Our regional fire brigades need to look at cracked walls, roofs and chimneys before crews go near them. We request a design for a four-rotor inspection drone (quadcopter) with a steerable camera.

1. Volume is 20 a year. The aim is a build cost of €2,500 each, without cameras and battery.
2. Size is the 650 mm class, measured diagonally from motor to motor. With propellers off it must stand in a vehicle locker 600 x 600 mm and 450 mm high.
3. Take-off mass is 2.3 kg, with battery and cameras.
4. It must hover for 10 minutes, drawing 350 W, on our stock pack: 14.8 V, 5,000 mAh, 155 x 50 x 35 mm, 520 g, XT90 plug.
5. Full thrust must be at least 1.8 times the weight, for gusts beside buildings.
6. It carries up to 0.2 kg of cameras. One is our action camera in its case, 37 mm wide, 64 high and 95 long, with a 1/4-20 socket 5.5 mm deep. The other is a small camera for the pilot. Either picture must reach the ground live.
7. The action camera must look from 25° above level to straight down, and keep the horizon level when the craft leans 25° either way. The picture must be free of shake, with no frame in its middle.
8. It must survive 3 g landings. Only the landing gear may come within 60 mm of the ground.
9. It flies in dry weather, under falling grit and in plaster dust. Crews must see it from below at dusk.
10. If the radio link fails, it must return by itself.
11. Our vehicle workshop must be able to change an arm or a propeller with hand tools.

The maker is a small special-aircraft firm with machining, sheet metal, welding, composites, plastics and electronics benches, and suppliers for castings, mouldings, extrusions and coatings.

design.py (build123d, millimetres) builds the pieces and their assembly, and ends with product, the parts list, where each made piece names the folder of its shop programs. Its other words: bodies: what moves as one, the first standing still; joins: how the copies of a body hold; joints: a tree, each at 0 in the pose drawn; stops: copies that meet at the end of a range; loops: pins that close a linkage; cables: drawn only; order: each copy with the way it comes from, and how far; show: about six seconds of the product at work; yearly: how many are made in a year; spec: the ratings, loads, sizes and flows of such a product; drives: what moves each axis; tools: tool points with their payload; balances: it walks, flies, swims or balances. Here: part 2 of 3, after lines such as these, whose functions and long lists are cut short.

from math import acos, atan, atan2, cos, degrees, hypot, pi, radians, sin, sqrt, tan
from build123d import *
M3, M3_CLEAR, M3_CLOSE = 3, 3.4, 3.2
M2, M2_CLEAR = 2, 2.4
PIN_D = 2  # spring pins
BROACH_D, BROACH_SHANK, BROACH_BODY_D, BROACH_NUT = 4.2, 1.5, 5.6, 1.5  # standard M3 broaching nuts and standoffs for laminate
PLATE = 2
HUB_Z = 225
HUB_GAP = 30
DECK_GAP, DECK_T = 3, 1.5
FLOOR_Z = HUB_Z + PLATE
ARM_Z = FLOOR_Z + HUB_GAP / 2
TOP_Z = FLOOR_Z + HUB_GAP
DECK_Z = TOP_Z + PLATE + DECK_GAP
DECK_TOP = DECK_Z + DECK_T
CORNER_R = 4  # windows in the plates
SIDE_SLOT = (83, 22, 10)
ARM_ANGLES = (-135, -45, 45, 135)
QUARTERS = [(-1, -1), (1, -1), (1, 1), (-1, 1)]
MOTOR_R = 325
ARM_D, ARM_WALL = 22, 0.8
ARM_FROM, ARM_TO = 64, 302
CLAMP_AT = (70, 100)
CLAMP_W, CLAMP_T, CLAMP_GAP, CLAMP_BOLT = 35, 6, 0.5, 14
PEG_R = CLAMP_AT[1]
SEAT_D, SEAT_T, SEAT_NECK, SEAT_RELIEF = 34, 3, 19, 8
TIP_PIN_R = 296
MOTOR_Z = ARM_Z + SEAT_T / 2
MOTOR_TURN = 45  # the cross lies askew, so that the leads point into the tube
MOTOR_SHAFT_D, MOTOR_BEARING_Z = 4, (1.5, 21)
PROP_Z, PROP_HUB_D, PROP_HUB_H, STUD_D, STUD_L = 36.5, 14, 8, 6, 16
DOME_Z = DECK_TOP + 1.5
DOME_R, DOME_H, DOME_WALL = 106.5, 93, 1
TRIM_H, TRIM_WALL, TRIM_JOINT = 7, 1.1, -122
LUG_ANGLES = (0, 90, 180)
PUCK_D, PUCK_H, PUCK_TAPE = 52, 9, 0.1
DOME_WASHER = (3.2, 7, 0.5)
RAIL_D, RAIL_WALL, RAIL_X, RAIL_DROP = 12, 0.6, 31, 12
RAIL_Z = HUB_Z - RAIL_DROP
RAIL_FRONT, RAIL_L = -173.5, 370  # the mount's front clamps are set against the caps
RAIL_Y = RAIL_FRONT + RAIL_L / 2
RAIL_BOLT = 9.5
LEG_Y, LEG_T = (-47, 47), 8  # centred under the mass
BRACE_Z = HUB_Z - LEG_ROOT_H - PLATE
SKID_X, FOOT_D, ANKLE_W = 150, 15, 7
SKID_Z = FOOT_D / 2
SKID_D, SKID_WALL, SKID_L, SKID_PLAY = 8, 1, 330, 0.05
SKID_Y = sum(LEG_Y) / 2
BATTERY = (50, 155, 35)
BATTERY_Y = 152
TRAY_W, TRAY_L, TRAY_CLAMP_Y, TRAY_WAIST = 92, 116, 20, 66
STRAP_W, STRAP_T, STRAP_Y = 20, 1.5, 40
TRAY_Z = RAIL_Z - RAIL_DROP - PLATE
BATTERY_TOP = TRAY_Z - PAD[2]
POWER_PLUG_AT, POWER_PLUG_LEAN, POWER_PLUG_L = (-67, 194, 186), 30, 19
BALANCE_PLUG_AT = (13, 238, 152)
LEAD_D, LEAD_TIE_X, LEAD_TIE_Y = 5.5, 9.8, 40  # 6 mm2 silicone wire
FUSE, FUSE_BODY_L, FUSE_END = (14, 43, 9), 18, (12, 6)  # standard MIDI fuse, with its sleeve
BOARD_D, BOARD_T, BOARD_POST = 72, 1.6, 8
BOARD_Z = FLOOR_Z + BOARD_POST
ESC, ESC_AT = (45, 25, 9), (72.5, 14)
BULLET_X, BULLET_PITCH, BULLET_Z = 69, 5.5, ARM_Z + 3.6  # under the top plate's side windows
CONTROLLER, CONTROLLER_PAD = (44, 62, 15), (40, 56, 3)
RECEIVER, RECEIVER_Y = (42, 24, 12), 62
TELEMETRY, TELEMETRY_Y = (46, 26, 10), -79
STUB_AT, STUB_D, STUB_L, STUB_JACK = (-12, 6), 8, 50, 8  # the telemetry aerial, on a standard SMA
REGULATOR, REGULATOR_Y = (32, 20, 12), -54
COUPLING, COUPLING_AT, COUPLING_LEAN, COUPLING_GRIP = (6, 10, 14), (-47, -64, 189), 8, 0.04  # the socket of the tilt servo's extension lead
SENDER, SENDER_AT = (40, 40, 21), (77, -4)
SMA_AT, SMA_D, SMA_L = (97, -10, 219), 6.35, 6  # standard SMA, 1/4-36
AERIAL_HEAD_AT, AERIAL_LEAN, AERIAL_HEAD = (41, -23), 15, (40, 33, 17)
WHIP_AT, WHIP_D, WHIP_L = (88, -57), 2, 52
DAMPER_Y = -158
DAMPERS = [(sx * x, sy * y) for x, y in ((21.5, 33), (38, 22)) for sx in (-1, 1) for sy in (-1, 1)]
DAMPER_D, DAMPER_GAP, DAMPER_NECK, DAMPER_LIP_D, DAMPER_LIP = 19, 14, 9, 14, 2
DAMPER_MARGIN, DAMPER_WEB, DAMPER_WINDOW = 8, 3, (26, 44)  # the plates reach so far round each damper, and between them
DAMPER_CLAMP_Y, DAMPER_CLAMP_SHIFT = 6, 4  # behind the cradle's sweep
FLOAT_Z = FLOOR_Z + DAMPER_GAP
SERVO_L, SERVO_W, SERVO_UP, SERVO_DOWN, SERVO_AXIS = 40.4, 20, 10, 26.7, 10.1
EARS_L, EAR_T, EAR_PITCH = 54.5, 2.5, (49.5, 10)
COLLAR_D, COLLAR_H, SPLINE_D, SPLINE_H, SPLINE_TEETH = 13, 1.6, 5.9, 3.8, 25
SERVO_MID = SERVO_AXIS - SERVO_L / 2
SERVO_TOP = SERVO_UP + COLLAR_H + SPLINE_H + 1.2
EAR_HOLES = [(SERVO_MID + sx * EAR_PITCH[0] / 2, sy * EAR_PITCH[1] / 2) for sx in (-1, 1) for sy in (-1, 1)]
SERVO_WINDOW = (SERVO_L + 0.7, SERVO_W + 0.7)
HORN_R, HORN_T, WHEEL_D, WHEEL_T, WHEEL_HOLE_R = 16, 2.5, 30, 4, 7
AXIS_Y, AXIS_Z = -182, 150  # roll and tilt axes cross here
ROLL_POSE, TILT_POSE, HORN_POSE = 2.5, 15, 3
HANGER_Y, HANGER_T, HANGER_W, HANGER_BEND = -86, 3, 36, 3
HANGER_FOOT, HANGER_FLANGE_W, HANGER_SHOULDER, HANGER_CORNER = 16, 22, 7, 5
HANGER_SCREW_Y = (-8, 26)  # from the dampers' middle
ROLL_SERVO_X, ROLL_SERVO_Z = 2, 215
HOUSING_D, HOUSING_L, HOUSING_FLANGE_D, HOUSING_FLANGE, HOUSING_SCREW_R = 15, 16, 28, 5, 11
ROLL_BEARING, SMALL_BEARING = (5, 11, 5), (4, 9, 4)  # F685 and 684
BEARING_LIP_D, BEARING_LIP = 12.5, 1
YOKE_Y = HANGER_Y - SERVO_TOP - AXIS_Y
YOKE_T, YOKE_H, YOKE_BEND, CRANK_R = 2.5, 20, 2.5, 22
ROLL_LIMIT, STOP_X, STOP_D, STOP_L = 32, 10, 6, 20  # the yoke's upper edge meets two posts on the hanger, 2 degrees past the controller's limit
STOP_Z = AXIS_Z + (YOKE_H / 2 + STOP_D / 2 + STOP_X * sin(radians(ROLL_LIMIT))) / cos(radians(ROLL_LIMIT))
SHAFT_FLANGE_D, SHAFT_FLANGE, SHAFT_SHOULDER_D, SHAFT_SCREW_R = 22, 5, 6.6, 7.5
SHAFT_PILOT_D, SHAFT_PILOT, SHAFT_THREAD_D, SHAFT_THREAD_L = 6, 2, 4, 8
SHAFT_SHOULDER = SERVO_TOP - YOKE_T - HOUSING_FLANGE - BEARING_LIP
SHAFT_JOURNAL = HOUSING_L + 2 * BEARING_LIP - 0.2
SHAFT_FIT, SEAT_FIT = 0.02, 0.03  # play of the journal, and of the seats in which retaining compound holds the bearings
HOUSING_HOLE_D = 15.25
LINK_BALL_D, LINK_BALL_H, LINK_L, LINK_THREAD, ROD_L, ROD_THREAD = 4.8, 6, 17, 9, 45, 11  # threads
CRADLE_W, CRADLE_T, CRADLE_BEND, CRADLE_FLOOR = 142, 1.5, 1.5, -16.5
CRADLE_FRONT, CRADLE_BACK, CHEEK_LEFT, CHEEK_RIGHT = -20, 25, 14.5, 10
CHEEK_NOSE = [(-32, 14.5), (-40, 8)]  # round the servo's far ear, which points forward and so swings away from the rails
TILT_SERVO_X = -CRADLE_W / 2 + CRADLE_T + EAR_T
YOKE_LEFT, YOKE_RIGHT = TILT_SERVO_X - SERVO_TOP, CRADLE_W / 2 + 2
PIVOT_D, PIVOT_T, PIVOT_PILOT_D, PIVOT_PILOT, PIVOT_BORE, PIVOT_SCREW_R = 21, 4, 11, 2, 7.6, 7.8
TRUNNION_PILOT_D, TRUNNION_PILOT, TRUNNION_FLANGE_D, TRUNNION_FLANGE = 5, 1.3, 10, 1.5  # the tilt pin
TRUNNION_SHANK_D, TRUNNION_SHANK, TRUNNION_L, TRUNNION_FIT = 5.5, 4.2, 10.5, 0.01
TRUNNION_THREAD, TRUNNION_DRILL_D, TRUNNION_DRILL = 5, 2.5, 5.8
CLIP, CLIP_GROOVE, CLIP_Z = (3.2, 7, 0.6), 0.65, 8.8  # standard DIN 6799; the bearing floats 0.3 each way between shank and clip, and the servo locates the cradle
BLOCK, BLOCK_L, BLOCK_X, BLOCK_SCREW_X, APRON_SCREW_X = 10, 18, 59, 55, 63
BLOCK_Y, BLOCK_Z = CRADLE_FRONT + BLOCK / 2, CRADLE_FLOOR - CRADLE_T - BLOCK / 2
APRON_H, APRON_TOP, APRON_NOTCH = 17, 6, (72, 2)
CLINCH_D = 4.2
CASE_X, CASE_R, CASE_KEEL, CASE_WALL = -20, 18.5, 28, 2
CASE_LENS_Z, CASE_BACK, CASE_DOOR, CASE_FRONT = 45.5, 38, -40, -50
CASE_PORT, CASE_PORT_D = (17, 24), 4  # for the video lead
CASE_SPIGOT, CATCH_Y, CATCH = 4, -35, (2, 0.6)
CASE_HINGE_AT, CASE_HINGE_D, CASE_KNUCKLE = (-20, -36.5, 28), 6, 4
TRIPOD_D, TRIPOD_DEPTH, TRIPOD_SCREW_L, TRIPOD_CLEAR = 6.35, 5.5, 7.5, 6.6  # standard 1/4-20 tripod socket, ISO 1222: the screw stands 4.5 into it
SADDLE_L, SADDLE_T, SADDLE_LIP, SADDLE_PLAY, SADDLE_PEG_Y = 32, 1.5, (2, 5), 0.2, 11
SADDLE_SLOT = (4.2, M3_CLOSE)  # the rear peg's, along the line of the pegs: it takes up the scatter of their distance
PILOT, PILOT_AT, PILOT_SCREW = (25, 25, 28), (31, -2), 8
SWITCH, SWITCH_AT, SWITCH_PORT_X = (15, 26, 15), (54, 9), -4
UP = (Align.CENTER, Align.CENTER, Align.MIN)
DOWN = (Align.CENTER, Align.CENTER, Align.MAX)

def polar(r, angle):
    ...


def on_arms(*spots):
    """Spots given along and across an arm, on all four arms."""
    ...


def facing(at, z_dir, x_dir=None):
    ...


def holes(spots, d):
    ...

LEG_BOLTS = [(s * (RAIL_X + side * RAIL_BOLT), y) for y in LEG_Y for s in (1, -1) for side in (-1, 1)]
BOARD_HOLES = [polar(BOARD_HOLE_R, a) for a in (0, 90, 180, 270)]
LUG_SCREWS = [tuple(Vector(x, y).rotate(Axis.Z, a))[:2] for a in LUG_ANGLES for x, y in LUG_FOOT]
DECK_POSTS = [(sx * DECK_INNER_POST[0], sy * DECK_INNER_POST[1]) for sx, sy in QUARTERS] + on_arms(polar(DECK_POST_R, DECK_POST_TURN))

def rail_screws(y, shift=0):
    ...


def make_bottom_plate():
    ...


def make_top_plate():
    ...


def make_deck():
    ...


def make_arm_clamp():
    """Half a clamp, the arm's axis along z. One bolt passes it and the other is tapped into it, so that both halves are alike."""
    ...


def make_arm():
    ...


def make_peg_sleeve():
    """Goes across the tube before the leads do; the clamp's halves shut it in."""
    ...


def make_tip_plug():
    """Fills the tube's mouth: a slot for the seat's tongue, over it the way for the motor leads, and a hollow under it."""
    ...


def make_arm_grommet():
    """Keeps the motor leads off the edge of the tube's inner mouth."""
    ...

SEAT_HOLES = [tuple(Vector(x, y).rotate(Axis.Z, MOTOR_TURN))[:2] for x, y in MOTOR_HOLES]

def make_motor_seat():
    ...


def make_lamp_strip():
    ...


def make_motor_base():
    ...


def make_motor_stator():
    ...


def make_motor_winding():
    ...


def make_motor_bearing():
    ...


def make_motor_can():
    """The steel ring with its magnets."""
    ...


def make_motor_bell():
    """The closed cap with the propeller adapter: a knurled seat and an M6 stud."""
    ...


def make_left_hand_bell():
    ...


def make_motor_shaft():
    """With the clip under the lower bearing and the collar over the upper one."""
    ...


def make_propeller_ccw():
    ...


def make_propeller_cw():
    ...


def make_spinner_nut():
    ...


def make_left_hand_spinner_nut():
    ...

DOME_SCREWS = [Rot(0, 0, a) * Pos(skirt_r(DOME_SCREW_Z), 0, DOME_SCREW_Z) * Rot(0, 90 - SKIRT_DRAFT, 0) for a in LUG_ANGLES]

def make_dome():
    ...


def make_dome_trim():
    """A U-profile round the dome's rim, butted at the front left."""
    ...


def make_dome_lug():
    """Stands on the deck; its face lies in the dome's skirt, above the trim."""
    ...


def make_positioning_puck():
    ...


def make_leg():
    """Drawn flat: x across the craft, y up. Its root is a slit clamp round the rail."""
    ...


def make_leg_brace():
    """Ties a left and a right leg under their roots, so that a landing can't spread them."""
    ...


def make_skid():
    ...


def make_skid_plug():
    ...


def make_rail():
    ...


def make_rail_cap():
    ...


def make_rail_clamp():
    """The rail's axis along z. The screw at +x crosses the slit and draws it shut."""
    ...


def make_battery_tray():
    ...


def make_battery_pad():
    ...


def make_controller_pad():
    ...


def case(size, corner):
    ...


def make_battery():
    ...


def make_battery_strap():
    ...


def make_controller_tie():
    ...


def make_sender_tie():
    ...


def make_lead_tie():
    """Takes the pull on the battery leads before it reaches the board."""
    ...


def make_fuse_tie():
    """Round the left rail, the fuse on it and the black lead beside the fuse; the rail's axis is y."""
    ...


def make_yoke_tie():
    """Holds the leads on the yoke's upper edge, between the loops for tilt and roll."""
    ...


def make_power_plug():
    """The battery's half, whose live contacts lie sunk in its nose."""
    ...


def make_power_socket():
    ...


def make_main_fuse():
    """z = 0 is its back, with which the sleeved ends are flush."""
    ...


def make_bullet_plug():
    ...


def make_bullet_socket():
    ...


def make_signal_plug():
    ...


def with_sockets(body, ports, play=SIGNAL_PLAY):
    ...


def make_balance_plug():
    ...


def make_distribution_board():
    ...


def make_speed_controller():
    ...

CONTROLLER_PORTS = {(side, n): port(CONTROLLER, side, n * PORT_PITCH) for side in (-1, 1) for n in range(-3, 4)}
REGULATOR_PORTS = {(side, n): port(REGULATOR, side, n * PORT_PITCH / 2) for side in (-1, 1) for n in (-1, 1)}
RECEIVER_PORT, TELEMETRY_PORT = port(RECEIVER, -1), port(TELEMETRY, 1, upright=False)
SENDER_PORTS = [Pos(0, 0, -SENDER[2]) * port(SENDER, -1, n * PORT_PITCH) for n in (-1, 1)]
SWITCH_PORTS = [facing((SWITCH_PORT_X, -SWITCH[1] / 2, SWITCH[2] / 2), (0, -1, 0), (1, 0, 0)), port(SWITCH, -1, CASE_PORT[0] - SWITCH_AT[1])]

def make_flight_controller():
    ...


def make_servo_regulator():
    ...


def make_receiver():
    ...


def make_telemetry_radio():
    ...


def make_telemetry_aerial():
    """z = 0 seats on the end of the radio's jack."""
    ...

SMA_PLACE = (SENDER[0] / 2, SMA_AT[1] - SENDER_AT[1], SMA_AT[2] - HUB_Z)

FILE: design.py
def make_video_sender():
    with BuildPart() as sender:
        Box(*SENDER, align=DOWN)
        fillet(sender.edges().filter_by(Axis.Y), 1.2)
        with Locations((0, -SENDER[1] / 2, -SENDER[2] / 2)):
            with GridLocations(4, 0, 8, 1):
                Box(2, 5, SENDER[2] - 5, mode=Mode.SUBTRACT)  # cooling ribs
        with Locations(Location(SMA_PLACE, (0, 90, 0))):
            Cylinder(SMA_D / 2, SMA_L + 3, align=UP)
    return with_sockets(sender.part, SENDER_PORTS)


def make_aerial_plug():
    with BuildPart() as plug:
        with BuildSketch(Plane.YZ.offset(3.5)):
            RegularPolygon(4, 6, major_radius=False)
        extrude(amount=8.5)
        with BuildSketch(Plane.YZ):
            Circle(SMA_D / 2)
        extrude(amount=SMA_L + 3, mode=Mode.SUBTRACT)
    return plug.part


def make_video_aerial():
    top, bottom, high = AERIAL_HEAD
    head = Pos(AERIAL_HEAD_AT[0], 0, AERIAL_HEAD_AT[1]) * Rot(0, -AERIAL_LEAN, 0)
    with BuildPart() as mushroom:
        Cone(bottom / 2, top / 2, high, align=DOWN)
        fillet(mushroom.edges().filter_by(GeomType.CIRCLE), 2.5)
        Cone(6, 2.6, 8, align=UP)
    with BuildPart() as aerial:
        with BuildLine():
            Spline((26, 0, 0), (head * Pos(0, 0, 6)).position, tangents=[(1, 0, 0), (sin(radians(AERIAL_LEAN)), 0, -cos(radians(AERIAL_LEAN)))])
        with BuildSketch(Plane.YZ.offset(26)):
            Circle(2.2)
        sweep()
        with BuildSketch(Plane.YZ.offset(12)):
            Circle(3.5)
        extrude(amount=15)
        add(head * mushroom.part)
    return aerial.part


def make_whip_aerial():
    with BuildPart() as whip:
        Cylinder(WHIP_D / 2, WHIP_L, align=DOWN)
        Cylinder(WHIP_D, 3, align=UP)
    return whip.part


# ---------------------------------------------------------------- camera mount

def damper_outline():
    """A lobe round each damper; over the rails the edge runs straight."""
    corners = sorted(DAMPERS, key=lambda p: Vector(1, 0).get_signed_angle(Vector(*p), Vector(0, 0, 1)))
    x, y = max(DAMPERS)
    with BuildSketch() as outline:
        Polygon(*corners, align=None)
        web = offset(amount=DAMPER_WEB).face().outer_wire()
        with Locations(*[spot for spot in DAMPERS if abs(spot[0]) < x]):
            Circle(DAMPER_MARGIN)
        with GridLocations(2 * x, 0, 2, 1):
            SlotCenterToCenter(2 * y, 2 * DAMPER_MARGIN, rotation=90)
        fillet([v for v in outline.vertices() if web.distance_to(v) < 0.01], CORNER_R - 1)
        holes(DAMPERS, DAMPER_NECK)
    return outline.sketch


def make_damper_base():
    outline = damper_outline()
    with BuildPart() as plate:
        with BuildSketch():
            add(outline)
            RectangleRounded(*DAMPER_WINDOW, CORNER_R, mode=Mode.SUBTRACT)
            holes(rail_screws(DAMPER_CLAMP_Y, DAMPER_CLAMP_SHIFT), M3_CLOSE)
        extrude(amount=PLATE)
    return plate.part


def make_floating_plate():
    outline = damper_outline()
    with BuildPart() as plate:
        with BuildSketch():
            add(outline)
            with Locations((-RAIL_X, DAMPER_CLAMP_SHIFT), (RAIL_X, DAMPER_CLAMP_SHIFT)):
                RectangleRounded(2 * RAIL_BOLT + 4, 2 * DAMPER_CLAMP_Y + 4, 2.5, mode=Mode.SUBTRACT)  # a key reaches the rail clamps
            holes([(0, y) for y in HANGER_SCREW_Y], M3_CLOSE)
        extrude(amount=PLATE)
    return plate.part


def make_damper():
    half, lip = DAMPER_GAP / 2, DAMPER_GAP / 2 + PLATE
    with BuildPart() as damper:
        with BuildSketch(Plane.XZ) as section:
            with BuildLine():
                RadiusArc((DAMPER_D / 2, 0), (sqrt(DAMPER_D**2 / 4 - half**2), half), -DAMPER_D / 2)
                Polyline((sqrt(DAMPER_D**2 / 4 - half**2), half), (DAMPER_NECK / 2, half), (DAMPER_NECK / 2, lip), (DAMPER_LIP_D / 2, lip), (DAMPER_LIP_D / 2, lip + 1),
                         (DAMPER_LIP_D / 2 - 1.2, lip + DAMPER_LIP), (2.5, lip + DAMPER_LIP), (2.5, half - 1.5), (4.5, half - 1.5))
                RadiusArc((4.5, half - 1.5), (DAMPER_D / 2 - 2, 0), DAMPER_D / 2 - 2)
                mirror(about=Plane.XZ)
            make_face()
        revolve(axis=Axis.Z)
    return damper.part


ROLL_SERVO = facing((ROLL_SERVO_X, HANGER_Y, ROLL_SERVO_Z), (0, -1, 0), (0, 0, 1))
HANGER_EARS = [(ROLL_SERVO_X + y, ROLL_SERVO_Z + x) for x, y in EAR_HOLES]
HOUSING_SCREWS = [polar(HOUSING_SCREW_R, a) for a in (0, 180)]
STOPS = [(s * STOP_X, STOP_Z) for s in (-1, 1)]
HANGER_END = DAMPER_Y + HANGER_SCREW_Y[0] - 7


def hanger_upright():
    """The hanger's upright, seen from the front, up to its shoulders."""
    with BuildSketch() as upright:
        with Locations((0, AXIS_Z - HANGER_FOOT)):
            Rectangle(HANGER_W, FLOAT_Z - HANGER_SHOULDER - AXIS_Z + HANGER_FOOT, align=(Align.CENTER, Align.MIN))
        fillet(upright.vertices().group_by(Axis.Y)[0], 14)
        fillet(upright.vertices().group_by(Axis.Y)[-1], HANGER_CORNER)
        with Locations((ROLL_SERVO_X, ROLL_SERVO_Z + SERVO_MID)):
            RectangleRounded(*SERVO_WINDOW[::-1], 0.5, mode=Mode.SUBTRACT)
    return upright.sketch


def make_hanger():
    upright = hanger_upright()
    with BuildPart() as hanger:
        with BuildSketch(Plane.YZ) as side:
            Polygon((HANGER_Y, FLOAT_Z - HANGER_SHOULDER), (HANGER_Y + HANGER_T, FLOAT_Z - HANGER_SHOULDER), (HANGER_Y + HANGER_T, FLOAT_Z), (HANGER_END, FLOAT_Z),
                    (HANGER_END, FLOAT_Z - HANGER_T), (HANGER_Y, FLOAT_Z - HANGER_T), align=None)
            fillet(side.vertices().sort_by_distance((HANGER_Y + HANGER_T, FLOAT_Z))[0], HANGER_BEND + HANGER_T)
            fillet(side.vertices().sort_by_distance((HANGER_Y, FLOAT_Z - HANGER_T))[0], HANGER_BEND)
        extrude(amount=HANGER_FLANGE_W / 2, both=True)
        fillet(hanger.edges().filter_by(Axis.Z).group_by(Axis.Y)[0], HANGER_CORNER)
        extrude(Plane.XZ.offset(-HANGER_Y) * upright, amount=HANGER_T, dir=(0, 1, 0))
        with BuildSketch(Plane.XZ.offset(-HANGER_Y)):
            with Locations(*HANGER_EARS):
                Circle(M3 / 2)
            with Locations((0, AXIS_Z)):
                Circle(HOUSING_HOLE_D / 2)
                with Locations(*HOUSING_SCREWS):
                    Circle(M3_CLOSE / 2)
            with Locations(*STOPS):
                Circle(M3_CLOSE / 2)
        extrude(amount=-HANGER_T, mode=Mode.SUBTRACT)
        with Locations(*[(0, DAMPER_Y + y, FLOAT_Z) for y in HANGER_SCREW_Y]):
            Cylinder(M3_CLEAR / 2, HANGER_T, align=DOWN, mode=Mode.SUBTRACT)
    return hanger.part


def make_roll_housing():
    """z = 0 lies on the hanger's front; one bore takes both flanged bearings."""
    with BuildPart() as housing:
        Cylinder(HOUSING_FLANGE_D / 2, HOUSING_FLANGE, align=DOWN)
        Cylinder(HOUSING_D / 2, HOUSING_L - HOUSING_FLANGE, align=UP)
        Cylinder((ROLL_BEARING[1] + SEAT_FIT) / 2, 2 * HOUSING_L, mode=Mode.SUBTRACT)
        ends = housing.edges().filter_by(GeomType.CIRCLE).group_by(Axis.Z)
        chamfer(ends[0] + ends[-1], 0.3)
        with Locations(*HOUSING_SCREWS):
            Cylinder(M3 / 2, HOUSING_FLANGE, align=DOWN, mode=Mode.SUBTRACT)
    return housing.part


SHAFT_SCREWS = [(SHAFT_SCREW_R, 0), (-SHAFT_SCREW_R, 0)]
SHAFT_END = SHAFT_SHOULDER + SHAFT_JOURNAL + SHAFT_THREAD_L
SHAFT_RELIEF_D, SHAFT_RELIEF = 3, 1.5


def make_roll_shaft():
    """z = 0 lies on the yoke's back."""
    journal, seat = ROLL_BEARING[0] / 2 - SHAFT_FIT / 2, SHAFT_SHOULDER + SHAFT_JOURNAL
    with BuildPart() as shaft:
        with BuildSketch(Plane.XZ):
            Polygon((0, -SHAFT_PILOT), (SHAFT_PILOT_D / 2 - 0.3, -SHAFT_PILOT), (SHAFT_PILOT_D / 2, 0.3 - SHAFT_PILOT), (SHAFT_PILOT_D / 2, 0), (SHAFT_FLANGE_D / 2, 0),
                    (SHAFT_FLANGE_D / 2, SHAFT_FLANGE), (SHAFT_SHOULDER_D / 2, SHAFT_FLANGE), (SHAFT_SHOULDER_D / 2, SHAFT_SHOULDER), (journal, SHAFT_SHOULDER),
                    (journal, seat - 0.3), (journal - 0.3, seat), (SHAFT_RELIEF_D / 2, seat), (SHAFT_RELIEF_D / 2, seat + SHAFT_RELIEF), (SHAFT_THREAD_D / 2, seat + SHAFT_RELIEF),
                    (SHAFT_THREAD_D / 2, SHAFT_END - 0.5), (SHAFT_THREAD_D / 2 - 0.5, SHAFT_END), (0, SHAFT_END), align=None)
        revolve(axis=Axis.Z)
        with Locations(*SHAFT_SCREWS):
            Cylinder(M3 / 2, SHAFT_FLANGE, align=UP, mode=Mode.SUBTRACT)
    return shaft.part


def channel(left, right, floor, height, thick, bend):
    """The section of a U bent from sheet: inside faces at left, right and floor, legs reaching to height."""
    way = 1 if height > floor else -1
    with BuildSketch() as section:
        Polygon((left - thick, height), (left - thick, floor - way * thick), (right + thick, floor - way * thick), (right + thick, height),
                (right, height), (right, floor), (left, floor), (left, height), align=None)
        fillet([v for v in section.vertices() if abs(v.Y - floor + way * thick) < 0.01], bend + thick)
        fillet([v for v in section.vertices() if abs(v.Y - floor) < 0.01 and left - 0.01 < v.X < right + 0.01], bend)
    return section.sketch


WHEEL_HOLES = [polar(WHEEL_HOLE_R, a) for a in (45, 135, 225, 315)]
PIVOT_SCREWS = [(PIVOT_SCREW_R, 0), (-PIVOT_SCREW_R, 0)]
YOKE_TIP, YOKE_TIP_R, YOKE_KEYHOLE = 12, 8, 6.2
YOKE_TIE_X, YOKE_TIE_ROOM = 44, 3.9
YOKE_SLOT_Y, YOKE_SLOT = 44, (50, 10)  # lightens each arm


def make_yoke():
    """The roll axis is y and the tilt axis x."""
    section = channel(YOKE_LEFT, YOKE_RIGHT, YOKE_Y, -YOKE_TIP, YOKE_T, YOKE_BEND)
    with BuildPart() as yoke:
        extrude(section, amount=YOKE_H / 2, both=True)
        fillet(yoke.edges().filter_by(Axis.X).group_by(Axis.Y)[0], YOKE_TIP_R)
        for x, way, middle, spots, d in ((YOKE_LEFT, -1, YOKE_KEYHOLE, WHEEL_HOLES, M3_CLOSE), (YOKE_RIGHT, 1, PIVOT_PILOT_D + 0.1, PIVOT_SCREWS, M2)):
            with BuildSketch(Plane.YZ.offset(x)):
                Circle(middle / 2)
                with Locations((YOKE_SLOT_Y, 0)):
                    SlotOverall(*YOKE_SLOT)
                with Locations(*spots):
                    Circle(d / 2)
            extrude(amount=way * YOKE_T, mode=Mode.SUBTRACT)
        with BuildSketch(Plane.XZ.offset(-YOKE_Y)):
            Circle(SHAFT_PILOT_D / 2 + 0.05)
            with Locations(*SHAFT_SCREWS):
                Circle(M3_CLOSE / 2)
            with Locations((CRANK_R, 0)):
                Circle(M2 / 2 + 0.05)
        extrude(amount=-YOKE_T, mode=Mode.SUBTRACT)
    return yoke.part


def make_tilt_housing():
    """z = 0 lies on the outside of the yoke's right arm."""
    with BuildPart() as housing:
        Cylinder(PIVOT_D / 2, PIVOT_T, align=UP)
        Cylinder(PIVOT_PILOT_D / 2, PIVOT_PILOT, align=DOWN)
        Cylinder((SMALL_BEARING[1] + SEAT_FIT) / 2, PIVOT_T, align=UP, mode=Mode.SUBTRACT)
        ends = housing.edges().filter_by(GeomType.CIRCLE).group_by(Axis.Z)
        chamfer(ends[0] + ends[-1], 0.3)
        Cylinder(PIVOT_BORE / 2, PIVOT_PILOT, align=DOWN, mode=Mode.SUBTRACT)
        with Locations(*PIVOT_SCREWS):
            Cylinder(M2 / 2 + 0.1, PIVOT_T, align=UP, mode=Mode.SUBTRACT)
    return housing.part


def trunnion_outline():
    """(diameter, z) from the journal's end to the pilot's; z = 0 lies on the outside of the cradle's right cheek."""
    journal, pilot, edge = SMALL_BEARING[0] - TRUNNION_FIT, TRUNNION_PILOT_D - 2 * TRUNNION_FIT, 0.3
    return [(journal - 2 * edge, TRUNNION_L), (journal, TRUNNION_L - edge), (journal, TRUNNION_SHANK), (TRUNNION_SHANK_D, TRUNNION_SHANK), (TRUNNION_SHANK_D, TRUNNION_FLANGE),
            (TRUNNION_FLANGE_D, TRUNNION_FLANGE), (TRUNNION_FLANGE_D, 0), (pilot, 0), (pilot, edge - TRUNNION_PILOT), (pilot - 2 * edge, -TRUNNION_PILOT)]


def make_tilt_pin():
    """Its pilot centres it in the cheek's reamed hole, and a screw from inside draws its flange flat against the cheek."""
    with BuildPart() as pin:
        with BuildSketch(Plane.XZ):
            Polygon((0, TRUNNION_L), *[(d / 2, z) for d, z in trunnion_outline()], (0, -TRUNNION_PILOT), align=None)
            with Locations((CLIP[0] / 2, CLIP_Z)):
                Rectangle(1, CLIP_GROOVE, align=Align.MIN, mode=Mode.SUBTRACT)
        revolve(axis=Axis.Z)
        with Locations((0, 0, -TRUNNION_PILOT)):
            Cylinder(M3 / 2, TRUNNION_THREAD, align=UP, mode=Mode.SUBTRACT)
            Cylinder(TRUNNION_DRILL_D / 2, TRUNNION_DRILL, align=UP, mode=Mode.SUBTRACT)
        with Locations((0, 0, TRUNNION_DRILL - TRUNNION_PILOT)):
            Cone(TRUNNION_DRILL_D / 2, 0, TRUNNION_DRILL_D / 2 / tan(radians(70)), align=UP, mode=Mode.SUBTRACT)
    return pin.part


FRONT_PEG, REAR_PEG = [(CASE_X, s * SADDLE_PEG_Y) for s in (-1, 1)]
PILOT_SCREWS = [(PILOT_AT[0] + s * PILOT_SCREW, PILOT_AT[1]) for s in (-1, 1)]
BLOCK_SCREWS = [(s * BLOCK_SCREW_X, BLOCK_Y) for s in (-1, 1)]
CHEEK_R = 5


def cheek_nose():
    """The left cheek ahead of the floor's end, as (y, z) corners."""
    low = CRADLE_FLOOR + CRADLE_BEND + 1.5
    return [(CRADLE_FRONT + CHEEK_R, CHEEK_LEFT), *CHEEK_NOSE, (CHEEK_NOSE[1][0], -CHEEK_NOSE[1][1]), (CHEEK_NOSE[0][0], low), (CRADLE_FRONT + CHEEK_R, low)]


def make_cradle():
    """The tilt axis is x; the camera looks toward -y."""
    inside = CRADLE_W / 2 - CRADLE_T
    section = Plane.XZ.offset(-CRADLE_FRONT) * channel(-inside, inside, CRADLE_FLOOR, CHEEK_LEFT, CRADLE_T, CRADLE_BEND)
    with BuildPart() as cradle:
        extrude(section, amount=CRADLE_BACK - CRADLE_FRONT, dir=(0, 1, 0))
        with Locations((inside, 0, CHEEK_RIGHT)):
            Box(10, CRADLE_W, CHEEK_LEFT, align=UP, mode=Mode.SUBTRACT)
        fillet([e for e in cradle.edges().filter_by(Axis.X) if e.center().Z > 0], CHEEK_R)
        with BuildSketch(Plane.YZ.offset(-inside)) as nose:
            Polygon(*cheek_nose(), align=None)
            fillet([v for v in nose.vertices() if v.X < CRADLE_FRONT], CHEEK_R)
        extrude(amount=-CRADLE_T)
        with BuildSketch(Plane.YZ.offset(-inside)):
            with Locations((SERVO_MID, 0)):
                RectangleRounded(*SERVO_WINDOW, 0.5)
            with Locations(*EAR_HOLES):
                Circle(CLINCH_D / 2)
        extrude(amount=-CRADLE_T, mode=Mode.SUBTRACT)
        with BuildSketch(Plane.YZ.offset(inside)):
            Circle(TRUNNION_PILOT_D / 2)
        extrude(amount=CRADLE_T, mode=Mode.SUBTRACT)
        with BuildSketch(Plane.XY.offset(CRADLE_FLOOR)):
            for spots, d in (([(CASE_X, 0)], TRIPOD_CLEAR), ([FRONT_PEG], M3_CLOSE), (PILOT_SCREWS, M2_CLEAR), (BLOCK_SCREWS, M3_CLEAR)):
                with Locations(*spots):
                    Circle(d / 2)
            with Locations(REAR_PEG):
                SlotOverall(*SADDLE_SLOT, rotation=90)
        extrude(amount=-CRADLE_T, mode=Mode.SUBTRACT)
    return cradle.part


def make_camera_saddle():
    """Its lips flank the case's keel and its pegs stand in a hole and a slot of the cradle's floor, so that the camera can't turn about its screw."""
    inside = CASE_KEEL + SADDLE_PLAY
    with BuildPart() as saddle:
        Box(inside + 2 * SADDLE_LIP[0], SADDLE_L, SADDLE_T + SADDLE_LIP[1], align=UP)
        with Locations((0, 0, SADDLE_T)):
            Box(inside, SADDLE_L, SADDLE_LIP[1], align=UP, mode=Mode.SUBTRACT)
        chamfer(saddle.edges().filter_by(Axis.Y).group_by(Axis.Z)[-1], 0.5)
        Hole(TRIPOD_CLEAR / 2)
        with GridLocations(0, 2 * SADDLE_PEG_Y, 1, 2):
            Cylinder(M3 / 2, CRADLE_T, align=DOWN)
        chamfer(saddle.edges().group_by(Axis.Z)[0], 0.3)
    return saddle.part


def make_corner_block():
    with BuildPart() as block:
        Box(BLOCK_L, BLOCK, BLOCK)
        with Locations((BLOCK_SCREW_X - BLOCK_X, 0, 0), Location((APRON_SCREW_X - BLOCK_X, 0, 0), (90, 0, 0))):
            Cylinder(M3 / 2, BLOCK, mode=Mode.SUBTRACT)
    return block.part


def make_apron():
    with BuildPart() as apron:
        with BuildSketch() as outline:
            with Locations((0, APRON_TOP)):
                RectangleRounded(CRADLE_W, APRON_H, 1.5, align=(Align.CENTER, Align.MAX))
                SlotOverall(APRON_NOTCH[0], 2 * APRON_NOTCH[1] + 0.4, mode=Mode.SUBTRACT)
            holes([(s * APRON_SCREW_X, 0) for s in (-1, 1)], M3_CLOSE)
        extrude(amount=PLATE)
    return apron.part


def make_servo_case():
    with BuildPart() as servo:
        with BuildSketch(Plane.XY.offset(-SERVO_DOWN)):
            with Locations((SERVO_MID, 0)):
                RectangleRounded(SERVO_L, SERVO_W, 1)
        extrude(amount=SERVO_DOWN + SERVO_UP)
        for z in (5, -18):  # seams between lid, middle and floor
            with BuildSketch(Plane.XY.offset(z)):
                with Locations((SERVO_MID, 0)):
                    Rectangle(SERVO_L + 1, SERVO_W + 1)
                    RectangleRounded(SERVO_L - 0.5, SERVO_W - 0.5, 1, mode=Mode.SUBTRACT)
            extrude(amount=0.3, mode=Mode.SUBTRACT)
        with BuildSketch():
            with Locations((SERVO_MID, 0)):
                RectangleRounded(EARS_L, SERVO_W, 1.6)
            holes(EAR_HOLES, M3_CLEAR)
        extrude(amount=EAR_T)
        with Locations((0, 0, SERVO_UP)):
            Cylinder(COLLAR_D / 2, COLLAR_H, align=UP)
            with Locations((-8, 0)):
                Cylinder(5, COLLAR_H, align=UP)
        with Locations((0, 0, SERVO_UP + COLLAR_H)):
            Hole(SPLINE_D / 2 + 0.03, 8)
    return servo.part


def spline_section():
    with BuildSketch(Plane.XY.offset(SERVO_UP + COLLAR_H + 0.5)) as section:
        Polygon(*[polar(SPLINE_D / 2 - 0.3 * (k % 2), 180 * k / SPLINE_TEETH) for k in range(2 * SPLINE_TEETH)], align=None)
    return section.sketch


def make_servo_output():
    with BuildPart() as output:
        with Locations((0, 0, SERVO_UP + COLLAR_H + 0.5)):
            Cylinder(SPLINE_D / 2, 8.45, align=DOWN)
        extrude(spline_section(), amount=SPLINE_H - 0.5)
        with Locations((0, 0, SERVO_UP + COLLAR_H + SPLINE_H)):
            Hole(M3 / 2, 6)
    return output.part


def make_servo_horn():
    with BuildPart() as horn:
        with BuildSketch(Plane.XY.offset(SERVO_TOP)):
            Polygon((-HORN_R, -3), (0, -5.2), (HORN_R, -3), (HORN_R, 3), (0, 5.2), (-HORN_R, 3), align=None)
            with PolarLocations(HORN_R, 2):
                Circle(3)
            holes([(s * r, 0) for s in (-1, 1) for r in (HORN_R, HORN_R - 5.5)], M2 + 0.1)
        extrude(amount=-HORN_T)
        with Locations((0, 0, SERVO_TOP)):
            Cylinder(4.6, SERVO_TOP - SERVO_UP - COLLAR_H - 0.5, align=DOWN)
            Hole(M3_CLOSE / 2)
        extrude(spline_section(), amount=SPLINE_H - 0.5, mode=Mode.SUBTRACT)
    return horn.part


def make_servo_wheel():
    with BuildPart() as wheel:
        with BuildSketch(Plane.XY.offset(SERVO_TOP)):
            Circle(WHEEL_D / 2)
            holes(WHEEL_HOLES, M3)
        extrude(amount=-WHEEL_T)
        with Locations((0, 0, SERVO_TOP)):
            Cylinder(4.6, SERVO_TOP - SERVO_UP - COLLAR_H - 0.5, align=DOWN)
            Hole(M3_CLOSE / 2)
        extrude(spline_section(), amount=SPLINE_H - 0.5, mode=Mode.SUBTRACT)
    return wheel.part


def make_link_ball():
    with BuildPart() as ball:
        Sphere(LINK_BALL_D / 2)
        Cylinder(1.6, LINK_BALL_H)
        Hole(M2 / 2 + 0.02)
    return ball.part


def make_link_socket():
    """The ball's axis is z; the rod screws in from +x."""
    with BuildPart() as socket:
        Cylinder(4, 2.8)
        with BuildSketch(Plane.YZ.offset(3.4)):
            Circle(2.2)
        extrude(amount=LINK_L - 3.4)
        Sphere(LINK_BALL_D / 2 + 0.03, mode=Mode.SUBTRACT)
        with BuildSketch(Plane.YZ.offset(LINK_L)):
            Circle(M2 / 2)
        extrude(amount=-LINK_THREAD, mode=Mode.SUBTRACT)
    return socket.part


def make_pushrod():
    with BuildPart() as rod:
        with BuildSketch(Plane.YZ):
            Circle(M2 / 2)
        extrude(amount=ROD_L / 2, both=True)
    return rod.part


# ---------------------------------------------------------------- cameras

def case_section(inset):
    """Across the camera case: a barrel round the lens, narrowing to a keel. z = 0 is its sole."""
    r, keel = CASE_R - inset, CASE_KEEL / 2 - inset
    with BuildSketch() as section:
        with BuildLine():
            Polyline((r, CASE_LENS_Z), (r, 18), (keel, 11), (keel, inset), (-keel, inset), (-keel, 11), (-r, 18), (-r, CASE_LENS_Z))
            RadiusArc((-r, CASE_LENS_Z), (r, CASE_LENS_Z), r)
        make_face()
        fillet(section.vertices().group_by(Axis.Y)[0], 2)
    return section.sketch


def case_body(inset, front):
    """From front to the rounded tail."""
    section, tail = case_section(inset), CASE_BACK - CASE_R
    with BuildPart() as body:
        extrude(Plane.XZ.offset(-tail) * section, amount=tail - front, dir=(0, -1, 0))
        revolve(Plane.XZ.offset(-tail) * split(section, Plane.YZ, mode=Mode.PRIVATE), Axis((0, tail, 0), (0, 0, 1)), 180)
    return body.part


def make_camera_case():
    outside, inside = case_body(0, CASE_DOOR), case_body(CASE_WALL, CASE_DOOR)
    with BuildPart() as shell:
        add(outside)
        add(inside, mode=Mode.SUBTRACT)
        Cylinder(6, 8, align=UP)
        Cylinder(TRIPOD_D / 2, TRIPOD_DEPTH, align=UP, mode=Mode.SUBTRACT)
        with Locations(CASE_HINGE_AT):  # the door's hinge
            Cylinder(CASE_HINGE_D / 4, 3 * CASE_KNUCKLE + 2)
            with Locations(*[(0, 0, n * (CASE_KNUCKLE + 0.3)) for n in (-1, 0, 1)]):
                Cylinder(CASE_HINGE_D / 2, CASE_KNUCKLE)
        with Locations((0, CATCH_Y, 0)):
            Box(CASE_KEEL, CATCH[0] + 0.2, CATCH[1] + 0.1, align=UP, mode=Mode.SUBTRACT)  # the latch's notch
        with Locations(Location((CASE_R, *CASE_PORT), (0, 90, 0))):
            Cylinder(CASE_PORT_D / 2, 3 * CASE_WALL, mode=Mode.SUBTRACT)
    return shell.part


def make_camera_door():
    outside, inside = case_section(0), case_section(CASE_WALL + 1.2)
    spigot = case_section(CASE_WALL + 0.05)
    with BuildPart() as door:
        extrude(Plane.XZ.offset(-CASE_DOOR) * outside, amount=CASE_DOOR - CASE_FRONT, dir=(0, -1, 0))
        fillet(door.faces().sort_by(Axis.Y)[0].edges(), 1.5)
        extrude(Plane.XZ.offset(-CASE_DOOR) * spigot, amount=CASE_SPIGOT, dir=(0, 1, 0))
        extrude(Plane.XZ.offset(-CASE_FRONT - CASE_WALL) * inside, amount=CASE_BACK, dir=(0, 1, 0), mode=Mode.SUBTRACT)
        with BuildSketch(Plane.XY.offset(CASE_LENS_Z)):  # the domed port and its ring
            with BuildLine():
                Polyline((0, CASE_FRONT + 1), (16, CASE_FRONT + 1), (16, CASE_FRONT - 2.5), (13.5, CASE_FRONT - 2.5))
                RadiusArc((13.5, CASE_FRONT - 2.5), (0, CASE_FRONT - 7), 23)
                Line((0, CASE_FRONT - 7), (0, CASE_FRONT + 1))
            make_face()
        revolve(axis=Axis((0, 0, CASE_LENS_Z), (0, 1, 0)))
    return door.part


def make_action_camera():
    body = case_body(CASE_WALL + 3, CASE_FRONT + 4)
    with BuildPart() as camera:
        add(body)
        with Locations((0, -9.5, CASE_WALL), (0, -9.5, CASE_LENS_Z + CASE_R - CASE_WALL - 4.3)):
            Box(5, 50, 4, align=UP)  # sole and ridge
        with Locations((0, CASE_BACK - CASE_WALL - 0.3, CASE_LENS_Z / 2)):
            Box(4, 4, 20, align=(Align.CENTER, Align.MAX, Align.MIN))  # buffer
        Cylinder(6.2, 8, align=UP, mode=Mode.SUBTRACT)
        with Locations(Location((0, CASE_FRONT + 4, CASE_LENS_Z), (90, 0, 0))):
            Cylinder(11, 1.8, align=UP)  # lens
            Cylinder(8, 1.8, align=UP, mode=Mode.SUBTRACT)
            Cone(7, 4, 1.6, align=UP)
    return camera.part


def make_camera_latch():
    with BuildPart() as latch:
        with BuildSketch(Plane.YZ) as side:
            Polygon((CASE_FRONT - 3.5, 5), (CASE_FRONT - 3.5, -3.5), (CATCH_Y + CATCH[0] / 2, -3.5), (CATCH_Y + CATCH[0] / 2, 0), (CATCH_Y - CATCH[0] / 2, CATCH[1]), (CATCH_Y - CATCH[0] / 2, 0),
                    (CASE_FRONT, 0), (CASE_FRONT, 5), align=None)
            fillet(side.vertices().group_by(Axis.X)[0], 1.5)
        extrude(amount=CASE_KEEL / 2 - 0.5, both=True)
    return latch.part


def make_pilot_camera():
    with BuildPart() as camera:
        add(case(PILOT, 2))
        with Locations(Location((0, -PILOT[1] / 2, 10), (90, 0, 0))):
            Cylinder(7, 7, align=UP)
            with Locations((0, 0, 7)):
                Cylinder(8, 6, align=UP)
            with Locations((0, 0, 13)):
                Cone(3.5, 6.5, 2.5, align=DOWN, mode=Mode.SUBTRACT)
        with GridLocations(2 * PILOT_SCREW, 0, 2, 1):
            Cylinder(M2 / 2, 6, align=UP, mode=Mode.SUBTRACT)
    return camera.part


def make_video_switch():
    return with_sockets(case(SWITCH, 1), SWITCH_PORTS)


# ---------------------------------------------------------------- standard parts

def screw(d, length, head_d, head_h, key=None, domed=False):
    with BuildPart() as part:
        Cylinder(d / 2, length, align=DOWN)
        chamfer(part.edges().group_by(Axis.Z)[0], 0.12 * d)
        if domed:
            with BuildSketch(Plane.XZ):
                with BuildLine():
                    Polyline((0.2 * head_d, head_h), (0, head_h), (0, 0), (head_d / 2, 0), (head_d / 2, 0.15 * head_h))
                    RadiusArc((head_d / 2, 0.15 * head_h), (0.2 * head_d, head_h), -0.55 * head_d)
                make_face()
            revolve(axis=Axis.Z)
        else:
            Cylinder(head_d / 2, head_h, align=UP)
            chamfer(part.edges().group_by(Axis.Z)[-1], 0.08 * d)
        with BuildSketch(Plane.XY.offset(head_h)):
            if key:
                RegularPolygon(key / 2, 6, major_radius=False)
            else:
                Rectangle(0.5 * head_d, 0.12 * head_d)
                Rectangle(0.12 * head_d, 0.5 * head_d)
        extrude(amount=-0.55 * head_h, mode=Mode.SUBTRACT)
    return part.part


def make_button_screw(length):
    return screw(M3, length, 5.7, 1.65, 2, domed=True)


def make_cap_screw(d, length):
    return screw(d, length, *{M2: (3.8, 2, 1.5), M3: (5.5, 3, 2.5)}[d])


def make_tapping_screw():
    return screw(2.2, 6.5, 4.2, 1.8)


def make_tripod_screw():
    return screw(TRIPOD_D, TRIPOD_SCREW_L, 12, 2.5, 4)


def make_lock_nut(d):
    flats, body, high = {2: (4, 1.6, 2.2), 3: (5.5, 2.4, 4), 4: (7, 3.2, 5)}[d]
    with BuildPart() as nut:
        with BuildSketch():
            RegularPolygon(flats / 2, 6, major_radius=False)
        extrude(amount=body)
        Cylinder(0.47 * flats, high, align=UP)
        chamfer(nut.edges().group_by(Axis.Z)[-1], 0.12 * d)
        Hole(d / 2)
    return nut.part


def make_rod_nut():
    with BuildPart() as nut:
        with BuildSketch():
            RegularPolygon(2, 6, major_radius=False, rotation=30)
            Circle(M2 / 2, mode=Mode.SUBTRACT)
        extrude(amount=1.6)
    return nut.part


def make_ring(bore, outside, high, align=UP):
    with BuildPart() as ring:
        Cylinder(outside / 2, high, align=align)
        Cylinder(bore / 2, high, align=align, mode=Mode.SUBTRACT)
    return ring.part


def make_cup_washer():
    with BuildPart() as washer:
        Cone(4.5, 3.6, 2.5, align=UP)
        Hole(M3_CLOSE / 2)
        with Locations((0, 0, 1.5)):
            Cylinder(3, 1, align=UP, mode=Mode.SUBTRACT)
    return washer.part


def make_flanged_outer_ring():
    with BuildPart() as ring:
        Cylinder(ROLL_BEARING[1] / 2, ROLL_BEARING[2], align=UP)
        Cylinder(BEARING_LIP_D / 2, BEARING_LIP, align=UP)
        Hole(3.5)
    return ring.part


def make_standoff():
    with BuildPart() as post:
        with BuildSketch():
            RegularPolygon(2.75, 6, major_radius=False)
            Circle(M3 / 2, mode=Mode.SUBTRACT)
        extrude(amount=BOARD_POST)
    return post.part


def make_clinch_nut():
    with BuildPart() as nut:
        Cylinder(3.15, 1.5, align=UP)
        Cylinder(CLINCH_D / 2, 0.9, align=DOWN)
        Hole(M3 / 2)
    return nut.part


def make_spring_pin(length):
    with BuildPart() as pin:
        Cylinder(PIN_D / 2, length)
        chamfer(pin.edges().filter_by(GeomType.CIRCLE), 0.2)
        Hole(PIN_D / 2 - 0.4)
        Box(0.24, PIN_D, length, align=(Align.CENTER, Align.MIN, Align.CENTER), mode=Mode.SUBTRACT)
    return pin.part


def make_e_clip():
    groove, outside, thick = CLIP
    with BuildPart() as clip:
        with BuildSketch():
            Circle(outside / 2)
            Circle(groove / 2, mode=Mode.SUBTRACT)
            Rectangle(outside, 0.85 * groove, align=(Align.MIN, Align.CENTER), mode=Mode.SUBTRACT)
            holes([polar(groove / 2, a) for a in (-120, 120)], 1.6)
        extrude(amount=thick)
    return clip.part


def make_broaching_nut(high):
    """Its knurled shank is pressed into the laminate."""
    with BuildPart() as nut:
        Cylinder(BROACH_BODY_D / 2, high, align=UP)
        Cylinder(BROACH_D / 2, BROACH_SHANK, align=DOWN)
        Hole(M3 / 2)
    return nut.part


# ---------------------------------------------------------------- places

FLIP = Rot(180, 0, 0)

TO_X, TO_Y, TO_MINUS_Y = Rot(0, 90, 0), Rot(-90, 0, 0), Rot(90, 0, 0)
ARMS = [Rot(0, 0, a) * Pos(0, 0, ARM_Z) for a in ARM_ANGLES]
SEATS = [Rot(0, 0, a) * Pos(MOTOR_R, 0, MOTOR_Z) for a in ARM_ANGLES]
MOTORS = [seat * Rot(0, 0, MOTOR_TURN) for seat in SEATS]
PROPS = [Pos(seat.position) * Pos(0, 0, PROP_Z) for seat in SEATS]
CLAMPS = [arm * Pos(r, 0, 0) for arm in ARMS for r in CLAMP_AT]
LOWER_HALF = facing((0, 0, 0), (1, 0, 0), (0, 1, 0))
LEGS = [Pos(0, y, 0) * Rot(0, 0, turn) * TO_MINUS_Y for y in LEG_Y for turn in (0, 180)]
FEET = [(s * SKID_X, y, SKID_Z) for y in LEG_Y for s in (1, -1)]
DAMPER_CLAMPS = [Pos(s * RAIL_X, DAMPER_Y + DAMPER_CLAMP_SHIFT + sy * DAMPER_CLAMP_Y, RAIL_Z) * Rot(0, 0, 90 + 90 * s) * TO_MINUS_Y for s in (1, -1) for sy in (1, -1)]
TRAY_CLAMPS = [Pos(s * RAIL_X, BATTERY_Y + sy * TRAY_CLAMP_Y, RAIL_Z) * Rot(0, 0, 90 - 90 * s) * TO_Y for s in (1, -1) for sy in (1, -1)]
RAIL_CLAMPS = DAMPER_CLAMPS + TRAY_CLAMPS
CLAMP_SCREW = lambda side: Pos(side * RAIL_BOLT, RAIL_DROP + PLATE, 0) * TO_Y
POWER_PLUG = Pos(POWER_PLUG_AT) * Rot(0, POWER_PLUG_LEAN, 0)
ON_LEFT_RAIL = Pos(-RAIL_X, BATTERY_Y, RAIL_Z)
FUSE_AT = ON_LEFT_RAIL * Pos(0, 0, RAIL_D / 2 + FUSE[2])
BULLETS = [facing((sx * BULLET_X, sy * (ESC_AT[1] + n * BULLET_PITCH), BULLET_Z), (sx, 0, 0)) for sx, sy in QUARTERS for n in (1, 0, -1)]
BALANCE_PLUG = Pos(BALANCE_PLUG_AT) * Rot(0, -45, 0)

ROLLED = Pos(0, AXIS_Y, AXIS_Z) * Rot(0, ROLL_POSE, 0)
TILTED = ROLLED * Rot(TILT_POSE, 0, 0)
HOUSING = Pos(0, HANGER_Y, AXIS_Z) * TO_Y
SHAFT = ROLLED * Pos(0, YOKE_Y + YOKE_T, 0) * TO_Y
ROLL_BEARINGS = [HOUSING * Pos(0, 0, -HOUSING_FLANGE - BEARING_LIP), HOUSING * Pos(0, 0, HOUSING_L - HOUSING_FLANGE + BEARING_LIP) * FLIP]
HORN = ROLL_SERVO * Rot(0, 0, -90 - HORN_POSE)
TILT_SERVO = TILTED * facing((TILT_SERVO_X, 0, 0), (-1, 0, 0), (0, 1, 0))
WHEEL = ROLLED * facing((TILT_SERVO_X, 0, 0), (-1, 0, 0), (0, 1, 0))
TRUNNION = TILTED * Pos(CRADLE_W / 2, 0, 0) * TO_X
PIVOT = ROLLED * facing((YOKE_RIGHT + YOKE_T, 0, 0), (1, 0, 0), (0, 1, 0))
BALLS = [HORN * Pos(HORN_R, 0, SERVO_TOP + LINK_BALL_H / 2), ROLLED * Pos(CRANK_R, YOKE_Y - LINK_BALL_H / 2, 0) * TO_MINUS_Y]
ROD_WAY = (BALLS[1].position - BALLS[0].position).normalized()
SOCKETS = [facing(ball.position, (0, -1, 0), ROD_WAY * way) for ball, way in zip(BALLS, (1, -1))]
ROD = facing((BALLS[0].position + BALLS[1].position) / 2, (0, -1, 0), ROD_WAY)
SOLE = TILTED * Pos(0, 0, CRADLE_FLOOR)
CASE = SOLE * Pos(CASE_X, 0, SADDLE_T)

ON_CONTROLLER, ON_REGULATOR = Pos(0, 0, DECK_TOP + CONTROLLER_PAD[2]), Pos(0, REGULATOR_Y, DECK_TOP)
ON_RECEIVER, ON_TELEMETRY = Pos(0, RECEIVER_Y, DECK_TOP), Pos(0, TELEMETRY_Y, DECK_TOP)
ON_SENDER, ON_SWITCH = Pos(*SENDER_AT, HUB_Z), SOLE * Pos(*SWITCH_AT, 0)
LEAD_SOCKET = Pos(COUPLING_AT) * Rot(0, 90 + COUPLING_LEAN, 0)
# The socket that each signal plug sits in
PLUGS = {
    **{f"speed {k + 1}": ON_CONTROLLER * CONTROLLER_PORTS[sx, 2 * sy] for k, (sx, sy) in enumerate(QUARTERS)},
    **{name: ON_CONTROLLER * CONTROLLER_PORTS[at] for name, at in (("supply", (-1, -1)), ("servos", (-1, -3)), ("receiver", (-1, 3)), ("switch", (1, -1)), ("telemetry", (1, -3)), ("puck", (1, 3)))},
    **{name: ON_REGULATOR * REGULATOR_PORTS[at] for name, at in (("servo supply", (1, 1)), ("servo signals", (-1, 1)), ("roll", (1, -1)), ("tilt", (-1, -1)))},
    "at receiver": ON_RECEIVER * RECEIVER_PORT, "at telemetry": ON_TELEMETRY * TELEMETRY_PORT,
    "video": ON_SENDER * SENDER_PORTS[0], "video supply": ON_SENDER * SENDER_PORTS[1], "extension": LEAD_SOCKET,
    "pilot camera": ON_SWITCH * SWITCH_PORTS[0], "action camera": ON_SWITCH * SWITCH_PORTS[1],
}

if __name__ == "__main__":
    button = {length: make_button_screw(length) for length in (5, 6, 8, 12, 16, 30)}
    lock_nut = {d: make_lock_nut(d) for d in (2, 3, 4)}
    arm_clamp, arm, tip_plug, motor_seat, lamp_strip = make_arm_clamp(), make_arm(), make_tip_plug(), make_motor_seat(), make_lamp_strip()
    motor_base, motor_stator, motor_winding, motor_bearing = make_motor_base(), make_motor_stator(), make_motor_winding(), make_motor_bearing()
    motor_can, motor_bell, motor_shaft = make_motor_can(), make_motor_bell(), make_motor_shaft()
    propeller_ccw, propeller_cw, spinner_nut = make_propeller_ccw(), make_propeller_cw(), make_spinner_nut()
    leg, skid, skid_plug, rail, rail_cap, rail_clamp = make_leg(), make_skid(), make_skid_plug(), make_rail(), make_rail_cap(), make_rail_clamp()
    leg_brace, arm_grommet, yoke_tie, rod_nut = make_leg_brace(), make_arm_grommet(), make_yoke_tie(), make_rod_nut()
    dome_lug, lug_screw, insert, dome_washer = make_dome_lug(), make_tapping_screw(), make_ring(M3, 4, 4, DOWN), make_ring(*DOME_WASHER)
    peg_bolt, peg_sleeve, standoff = make_cap_screw(M3, 45), make_peg_sleeve(), make_standoff()
    spacer, leg_nut, roll_stop = make_broaching_nut(DECK_GAP), make_broaching_nut(BROACH_NUT), make_ring(M3, STOP_D, STOP_L)
    left_hand_bell, left_hand_nut = make_left_hand_bell(), make_left_hand_spinner_nut()
    signal_plug, bullet_plug, bullet_socket = make_signal_plug(), make_bullet_plug(), make_bullet_socket()
    tip_pin, skid_pin = make_spring_pin(ARM_D), make_spring_pin(FOOT_D - 1)
    speed_controller, strap, damper = make_speed_controller(), make_battery_strap(), make_damper()
    servo_case, servo_output, link_ball, link_socket = make_servo_case(), make_servo_output(), make_link_ball(), make_link_socket()
    roll_outer, roll_inner = make_flanged_outer_ring(), make_ring(ROLL_BEARING[0], 6.9, ROLL_BEARING[2])
    link_screw, small_screw, clinch_nut = make_cap_screw(M2, 12), make_cap_screw(M2, 6), make_clinch_nut()
    corner_block, cup_washer = make_corner_block(), make_cup_washer()

    assembly = Compound(children=[
        Pos(0, 0, HUB_Z) * make_bottom_plate(),  # Bottom plate-1
        Pos(0, 0, TOP_Z) * make_top_plate(),  # Top plate-1
        Pos(0, 0, DECK_Z) * make_deck(),  # Deck-1
        *[at * side * LOWER_HALF * arm_clamp for side in (Rot(0, 0, 0), FLIP) for at in CLAMPS],  # Arm clamp
        *[at * side * Pos(0, CLAMP_BOLT, -HUB_GAP / 2 - PLATE) * FLIP * button[30] for side in (Rot(0, 0, 0), FLIP) for at in CLAMPS],  # Clamp bolt
        *[Pos(x, y, TOP_Z + PLATE) * spacer for x, y in DECK_POSTS],  # Deck spacer
        *[Pos(x, y, DECK_TOP) * button[6] for x, y in DECK_POSTS],  # Deck screw
        *[at * Pos(PEG_R, 0, 0) * peg_sleeve for at in ARMS],  # Peg sleeve
        *[Pos(x, y, TOP_Z + PLATE) * peg_bolt for x, y in on_arms((PEG_R, 0))],  # Peg bolt
        *[Pos(x, y, HUB_Z) * FLIP * lock_nut[3] for x, y in on_arms((PEG_R, 0))],  # Peg nut
        *[at * arm for at in ARMS],  # Arm
        *[at * Pos(ARM_TO, 0, 0) * tip_plug for at in ARMS],  # Tip plug
        *[at * Pos(ARM_FROM, 0, 0) * TO_X * arm_grommet for at in ARMS],  # Arm grommet
        *[at * Pos(TIP_PIN_R, 0, 0) * tip_pin for at in ARMS],  # Tip pin
        *[at * motor_seat for at in SEATS],  # Motor seat
        *[at * lamp_strip for at in ARMS],  # Lamp strip
        *[at * Pos(x, y, -SEAT_T) * FLIP * button[6] for at in SEATS for x, y in SEAT_HOLES],  # Motor screw
        *[at * motor_base for at in MOTORS],  # Motor base
        *[at * motor_stator for at in MOTORS],  # Motor stator
        *[at * motor_winding for at in MOTORS],  # Motor winding
        *[at * Pos(0, 0, z) * motor_bearing for at in MOTORS for z in MOTOR_BEARING_Z],  # Motor bearing
        *[at * motor_shaft for at in MOTORS],  # Motor shaft
        *[at * motor_can for at in MOTORS],  # Motor can
        *[at * motor_bell for at in MOTORS[0::2]],  # Motor bell
        *[at * left_hand_bell for at in MOTORS[1::2]],  # Left-hand bell
        *[at * propeller_ccw for at in PROPS[0::2]],  # Propeller CCW
        *[at * propeller_cw for at in PROPS[1::2]],  # Propeller CW
        *[at * Pos(0, 0, PROP_HUB_H) * spinner_nut for at in PROPS[0::2]],  # Spinner nut
        *[at * Pos(0, 0, PROP_HUB_H) * left_hand_nut for at in PROPS[1::2]],  # Left-hand spinner nut
        Pos(0, 0, DOME_Z) * make_dome(),  # Dome-1
        Pos(0, 0, DOME_Z) * Rot(0, 0, TRIM_JOINT) * make_dome_trim(),  # Dome trim-1
        Pos(0, 0, DOME_Z + DOME_H + PUCK_TAPE) * make_positioning_puck(),  # Positioning puck-1
        *[Pos(0, 0, DECK_TOP) * Rot(0, 0, a) * dome_lug for a in LUG_ANGLES],  # Dome lug
        *[Pos(x, y, DECK_Z) * FLIP * lug_screw for x, y in LUG_SCREWS],  # Lug screw
        *[Pos(0, 0, DOME_Z) * at * Pos(0, 0, -DOME_WALL - 0.1) * insert for at in DOME_SCREWS],  # Lug insert
        *[Pos(0, 0, DOME_Z) * at * dome_washer for at in DOME_SCREWS],  # Dome washer
        *[Pos(0, 0, DOME_Z) * at * Pos(0, 0, DOME_WASHER[2]) * button[6] for at in DOME_SCREWS],  # Dome screw
        *[at * leg for at in LEGS],  # Leg
        *[Pos(0, y, BRACE_Z) * leg_brace for y in LEG_Y],  # Leg brace
        *[Pos(x, y, BRACE_Z) * FLIP * button[30] for x, y in LEG_BOLTS],  # Leg bolt
        *[Pos(x, y, FLOOR_Z) * leg_nut for x, y in LEG_BOLTS],  # Leg nut
        *[Pos(s * SKID_X, SKID_Y, SKID_Z) * skid for s in (1, -1)],  # Skid
        *[Pos(at) * TO_X * skid_pin for at in FEET],  # Skid pin
        *[Pos(s * SKID_X, SKID_Y, SKID_Z) * end * Pos(0, 0, SKID_L / 2) * skid_plug for end in (TO_MINUS_Y, TO_Y) for s in (1, -1)],  # Skid plug
        *[Pos(s * RAIL_X, RAIL_Y, RAIL_Z) * rail for s in (1, -1)],  # Rail
        *[Pos(s * RAIL_X, RAIL_Y, RAIL_Z) * end * Pos(0, 0, RAIL_L / 2) * rail_cap for end in (TO_MINUS_Y, TO_Y) for s in (1, -1)],  # Rail cap
        *[at * rail_clamp for at in RAIL_CLAMPS],  # Rail clamp
        *[at * CLAMP_SCREW(-1) * button[8] for at in RAIL_CLAMPS],  # Rail clamp screw
        *[at * CLAMP_SCREW(1) * button[16] for at in RAIL_CLAMPS],  # Pinch screw
        Pos(0, BATTERY_Y, TRAY_Z) * make_battery_tray(),  # Battery tray-1
        Pos(0, BATTERY_Y, BATTERY_TOP) * make_battery_pad(),  # Battery pad-1
        Pos(0, BATTERY_Y, BATTERY_TOP - BATTERY[2]) * make_battery(),  # Battery-1
        *[Pos(0, BATTERY_Y + s * STRAP_Y, TRAY_Z) * strap for s in (-1, 1)],  # Battery strap
        POWER_PLUG * make_power_plug(),  # Power plug-1
        POWER_PLUG * make_power_socket(),  # Power socket-1
        FUSE_AT * make_main_fuse(),  # Main fuse-1
        ON_LEFT_RAIL * make_fuse_tie(),  # Fuse tie-1
        Pos(0, LEAD_TIE_Y, FLOOR_Z) * make_lead_tie(),  # Lead tie-1
        BALANCE_PLUG * make_balance_plug(),  # Balance plug-1
        *[Pos(x, y, FLOOR_Z) * standoff for x, y in BOARD_HOLES],  # Board standoff
        *[Pos(x, y, HUB_Z) * FLIP * button[6] for x, y in BOARD_HOLES],  # Standoff screw
        *[Pos(x, y, BOARD_Z + BOARD_T) * button[5] for x, y in BOARD_HOLES],  # Board screw
        Pos(0, 0, BOARD_Z) * make_distribution_board(),  # Distribution board-1
        *[Pos(sx * ESC_AT[0], sy * ESC_AT[1], FLOOR_Z) * speed_controller for sx, sy in QUARTERS],  # Speed controller
        *[at * bullet_socket for at in BULLETS],  # Bullet socket
        *[at * bullet_plug for at in BULLETS],  # Bullet plug
        Pos(-SIDE_SLOT[0], 0, FLOOR_Z) * Rot(0, 0, 90) * make_controller_tie(),  # Controller tie-1
        Pos(SIDE_SLOT[0], 0, FLOOR_Z) * Rot(0, 0, 90) * make_sender_tie(),  # Sender tie-1
        ON_SENDER * make_video_sender(),  # Video sender-1
        Pos(SMA_AT) * make_aerial_plug(),  # Aerial plug-1
        Pos(SMA_AT) * make_video_aerial(),  # Video aerial-1
        Pos(*WHIP_AT, FLOOR_Z) * make_whip_aerial(),  # Whip aerial-1
        Pos(0, 0, DECK_TOP) * make_controller_pad(),  # Controller pad-1
        ON_CONTROLLER * make_flight_controller(),  # Flight controller-1
        ON_REGULATOR * make_servo_regulator(),  # Servo regulator-1
        ON_RECEIVER * make_receiver(),  # Receiver-1
        ON_TELEMETRY * make_telemetry_radio(),  # Telemetry radio-1
        ON_TELEMETRY * Pos(*STUB_AT, TELEMETRY[2] + STUB_JACK) * make_telemetry_aerial(),  # Telemetry aerial-1
        *[at * signal_plug for at in PLUGS.values()],  # Signal plug
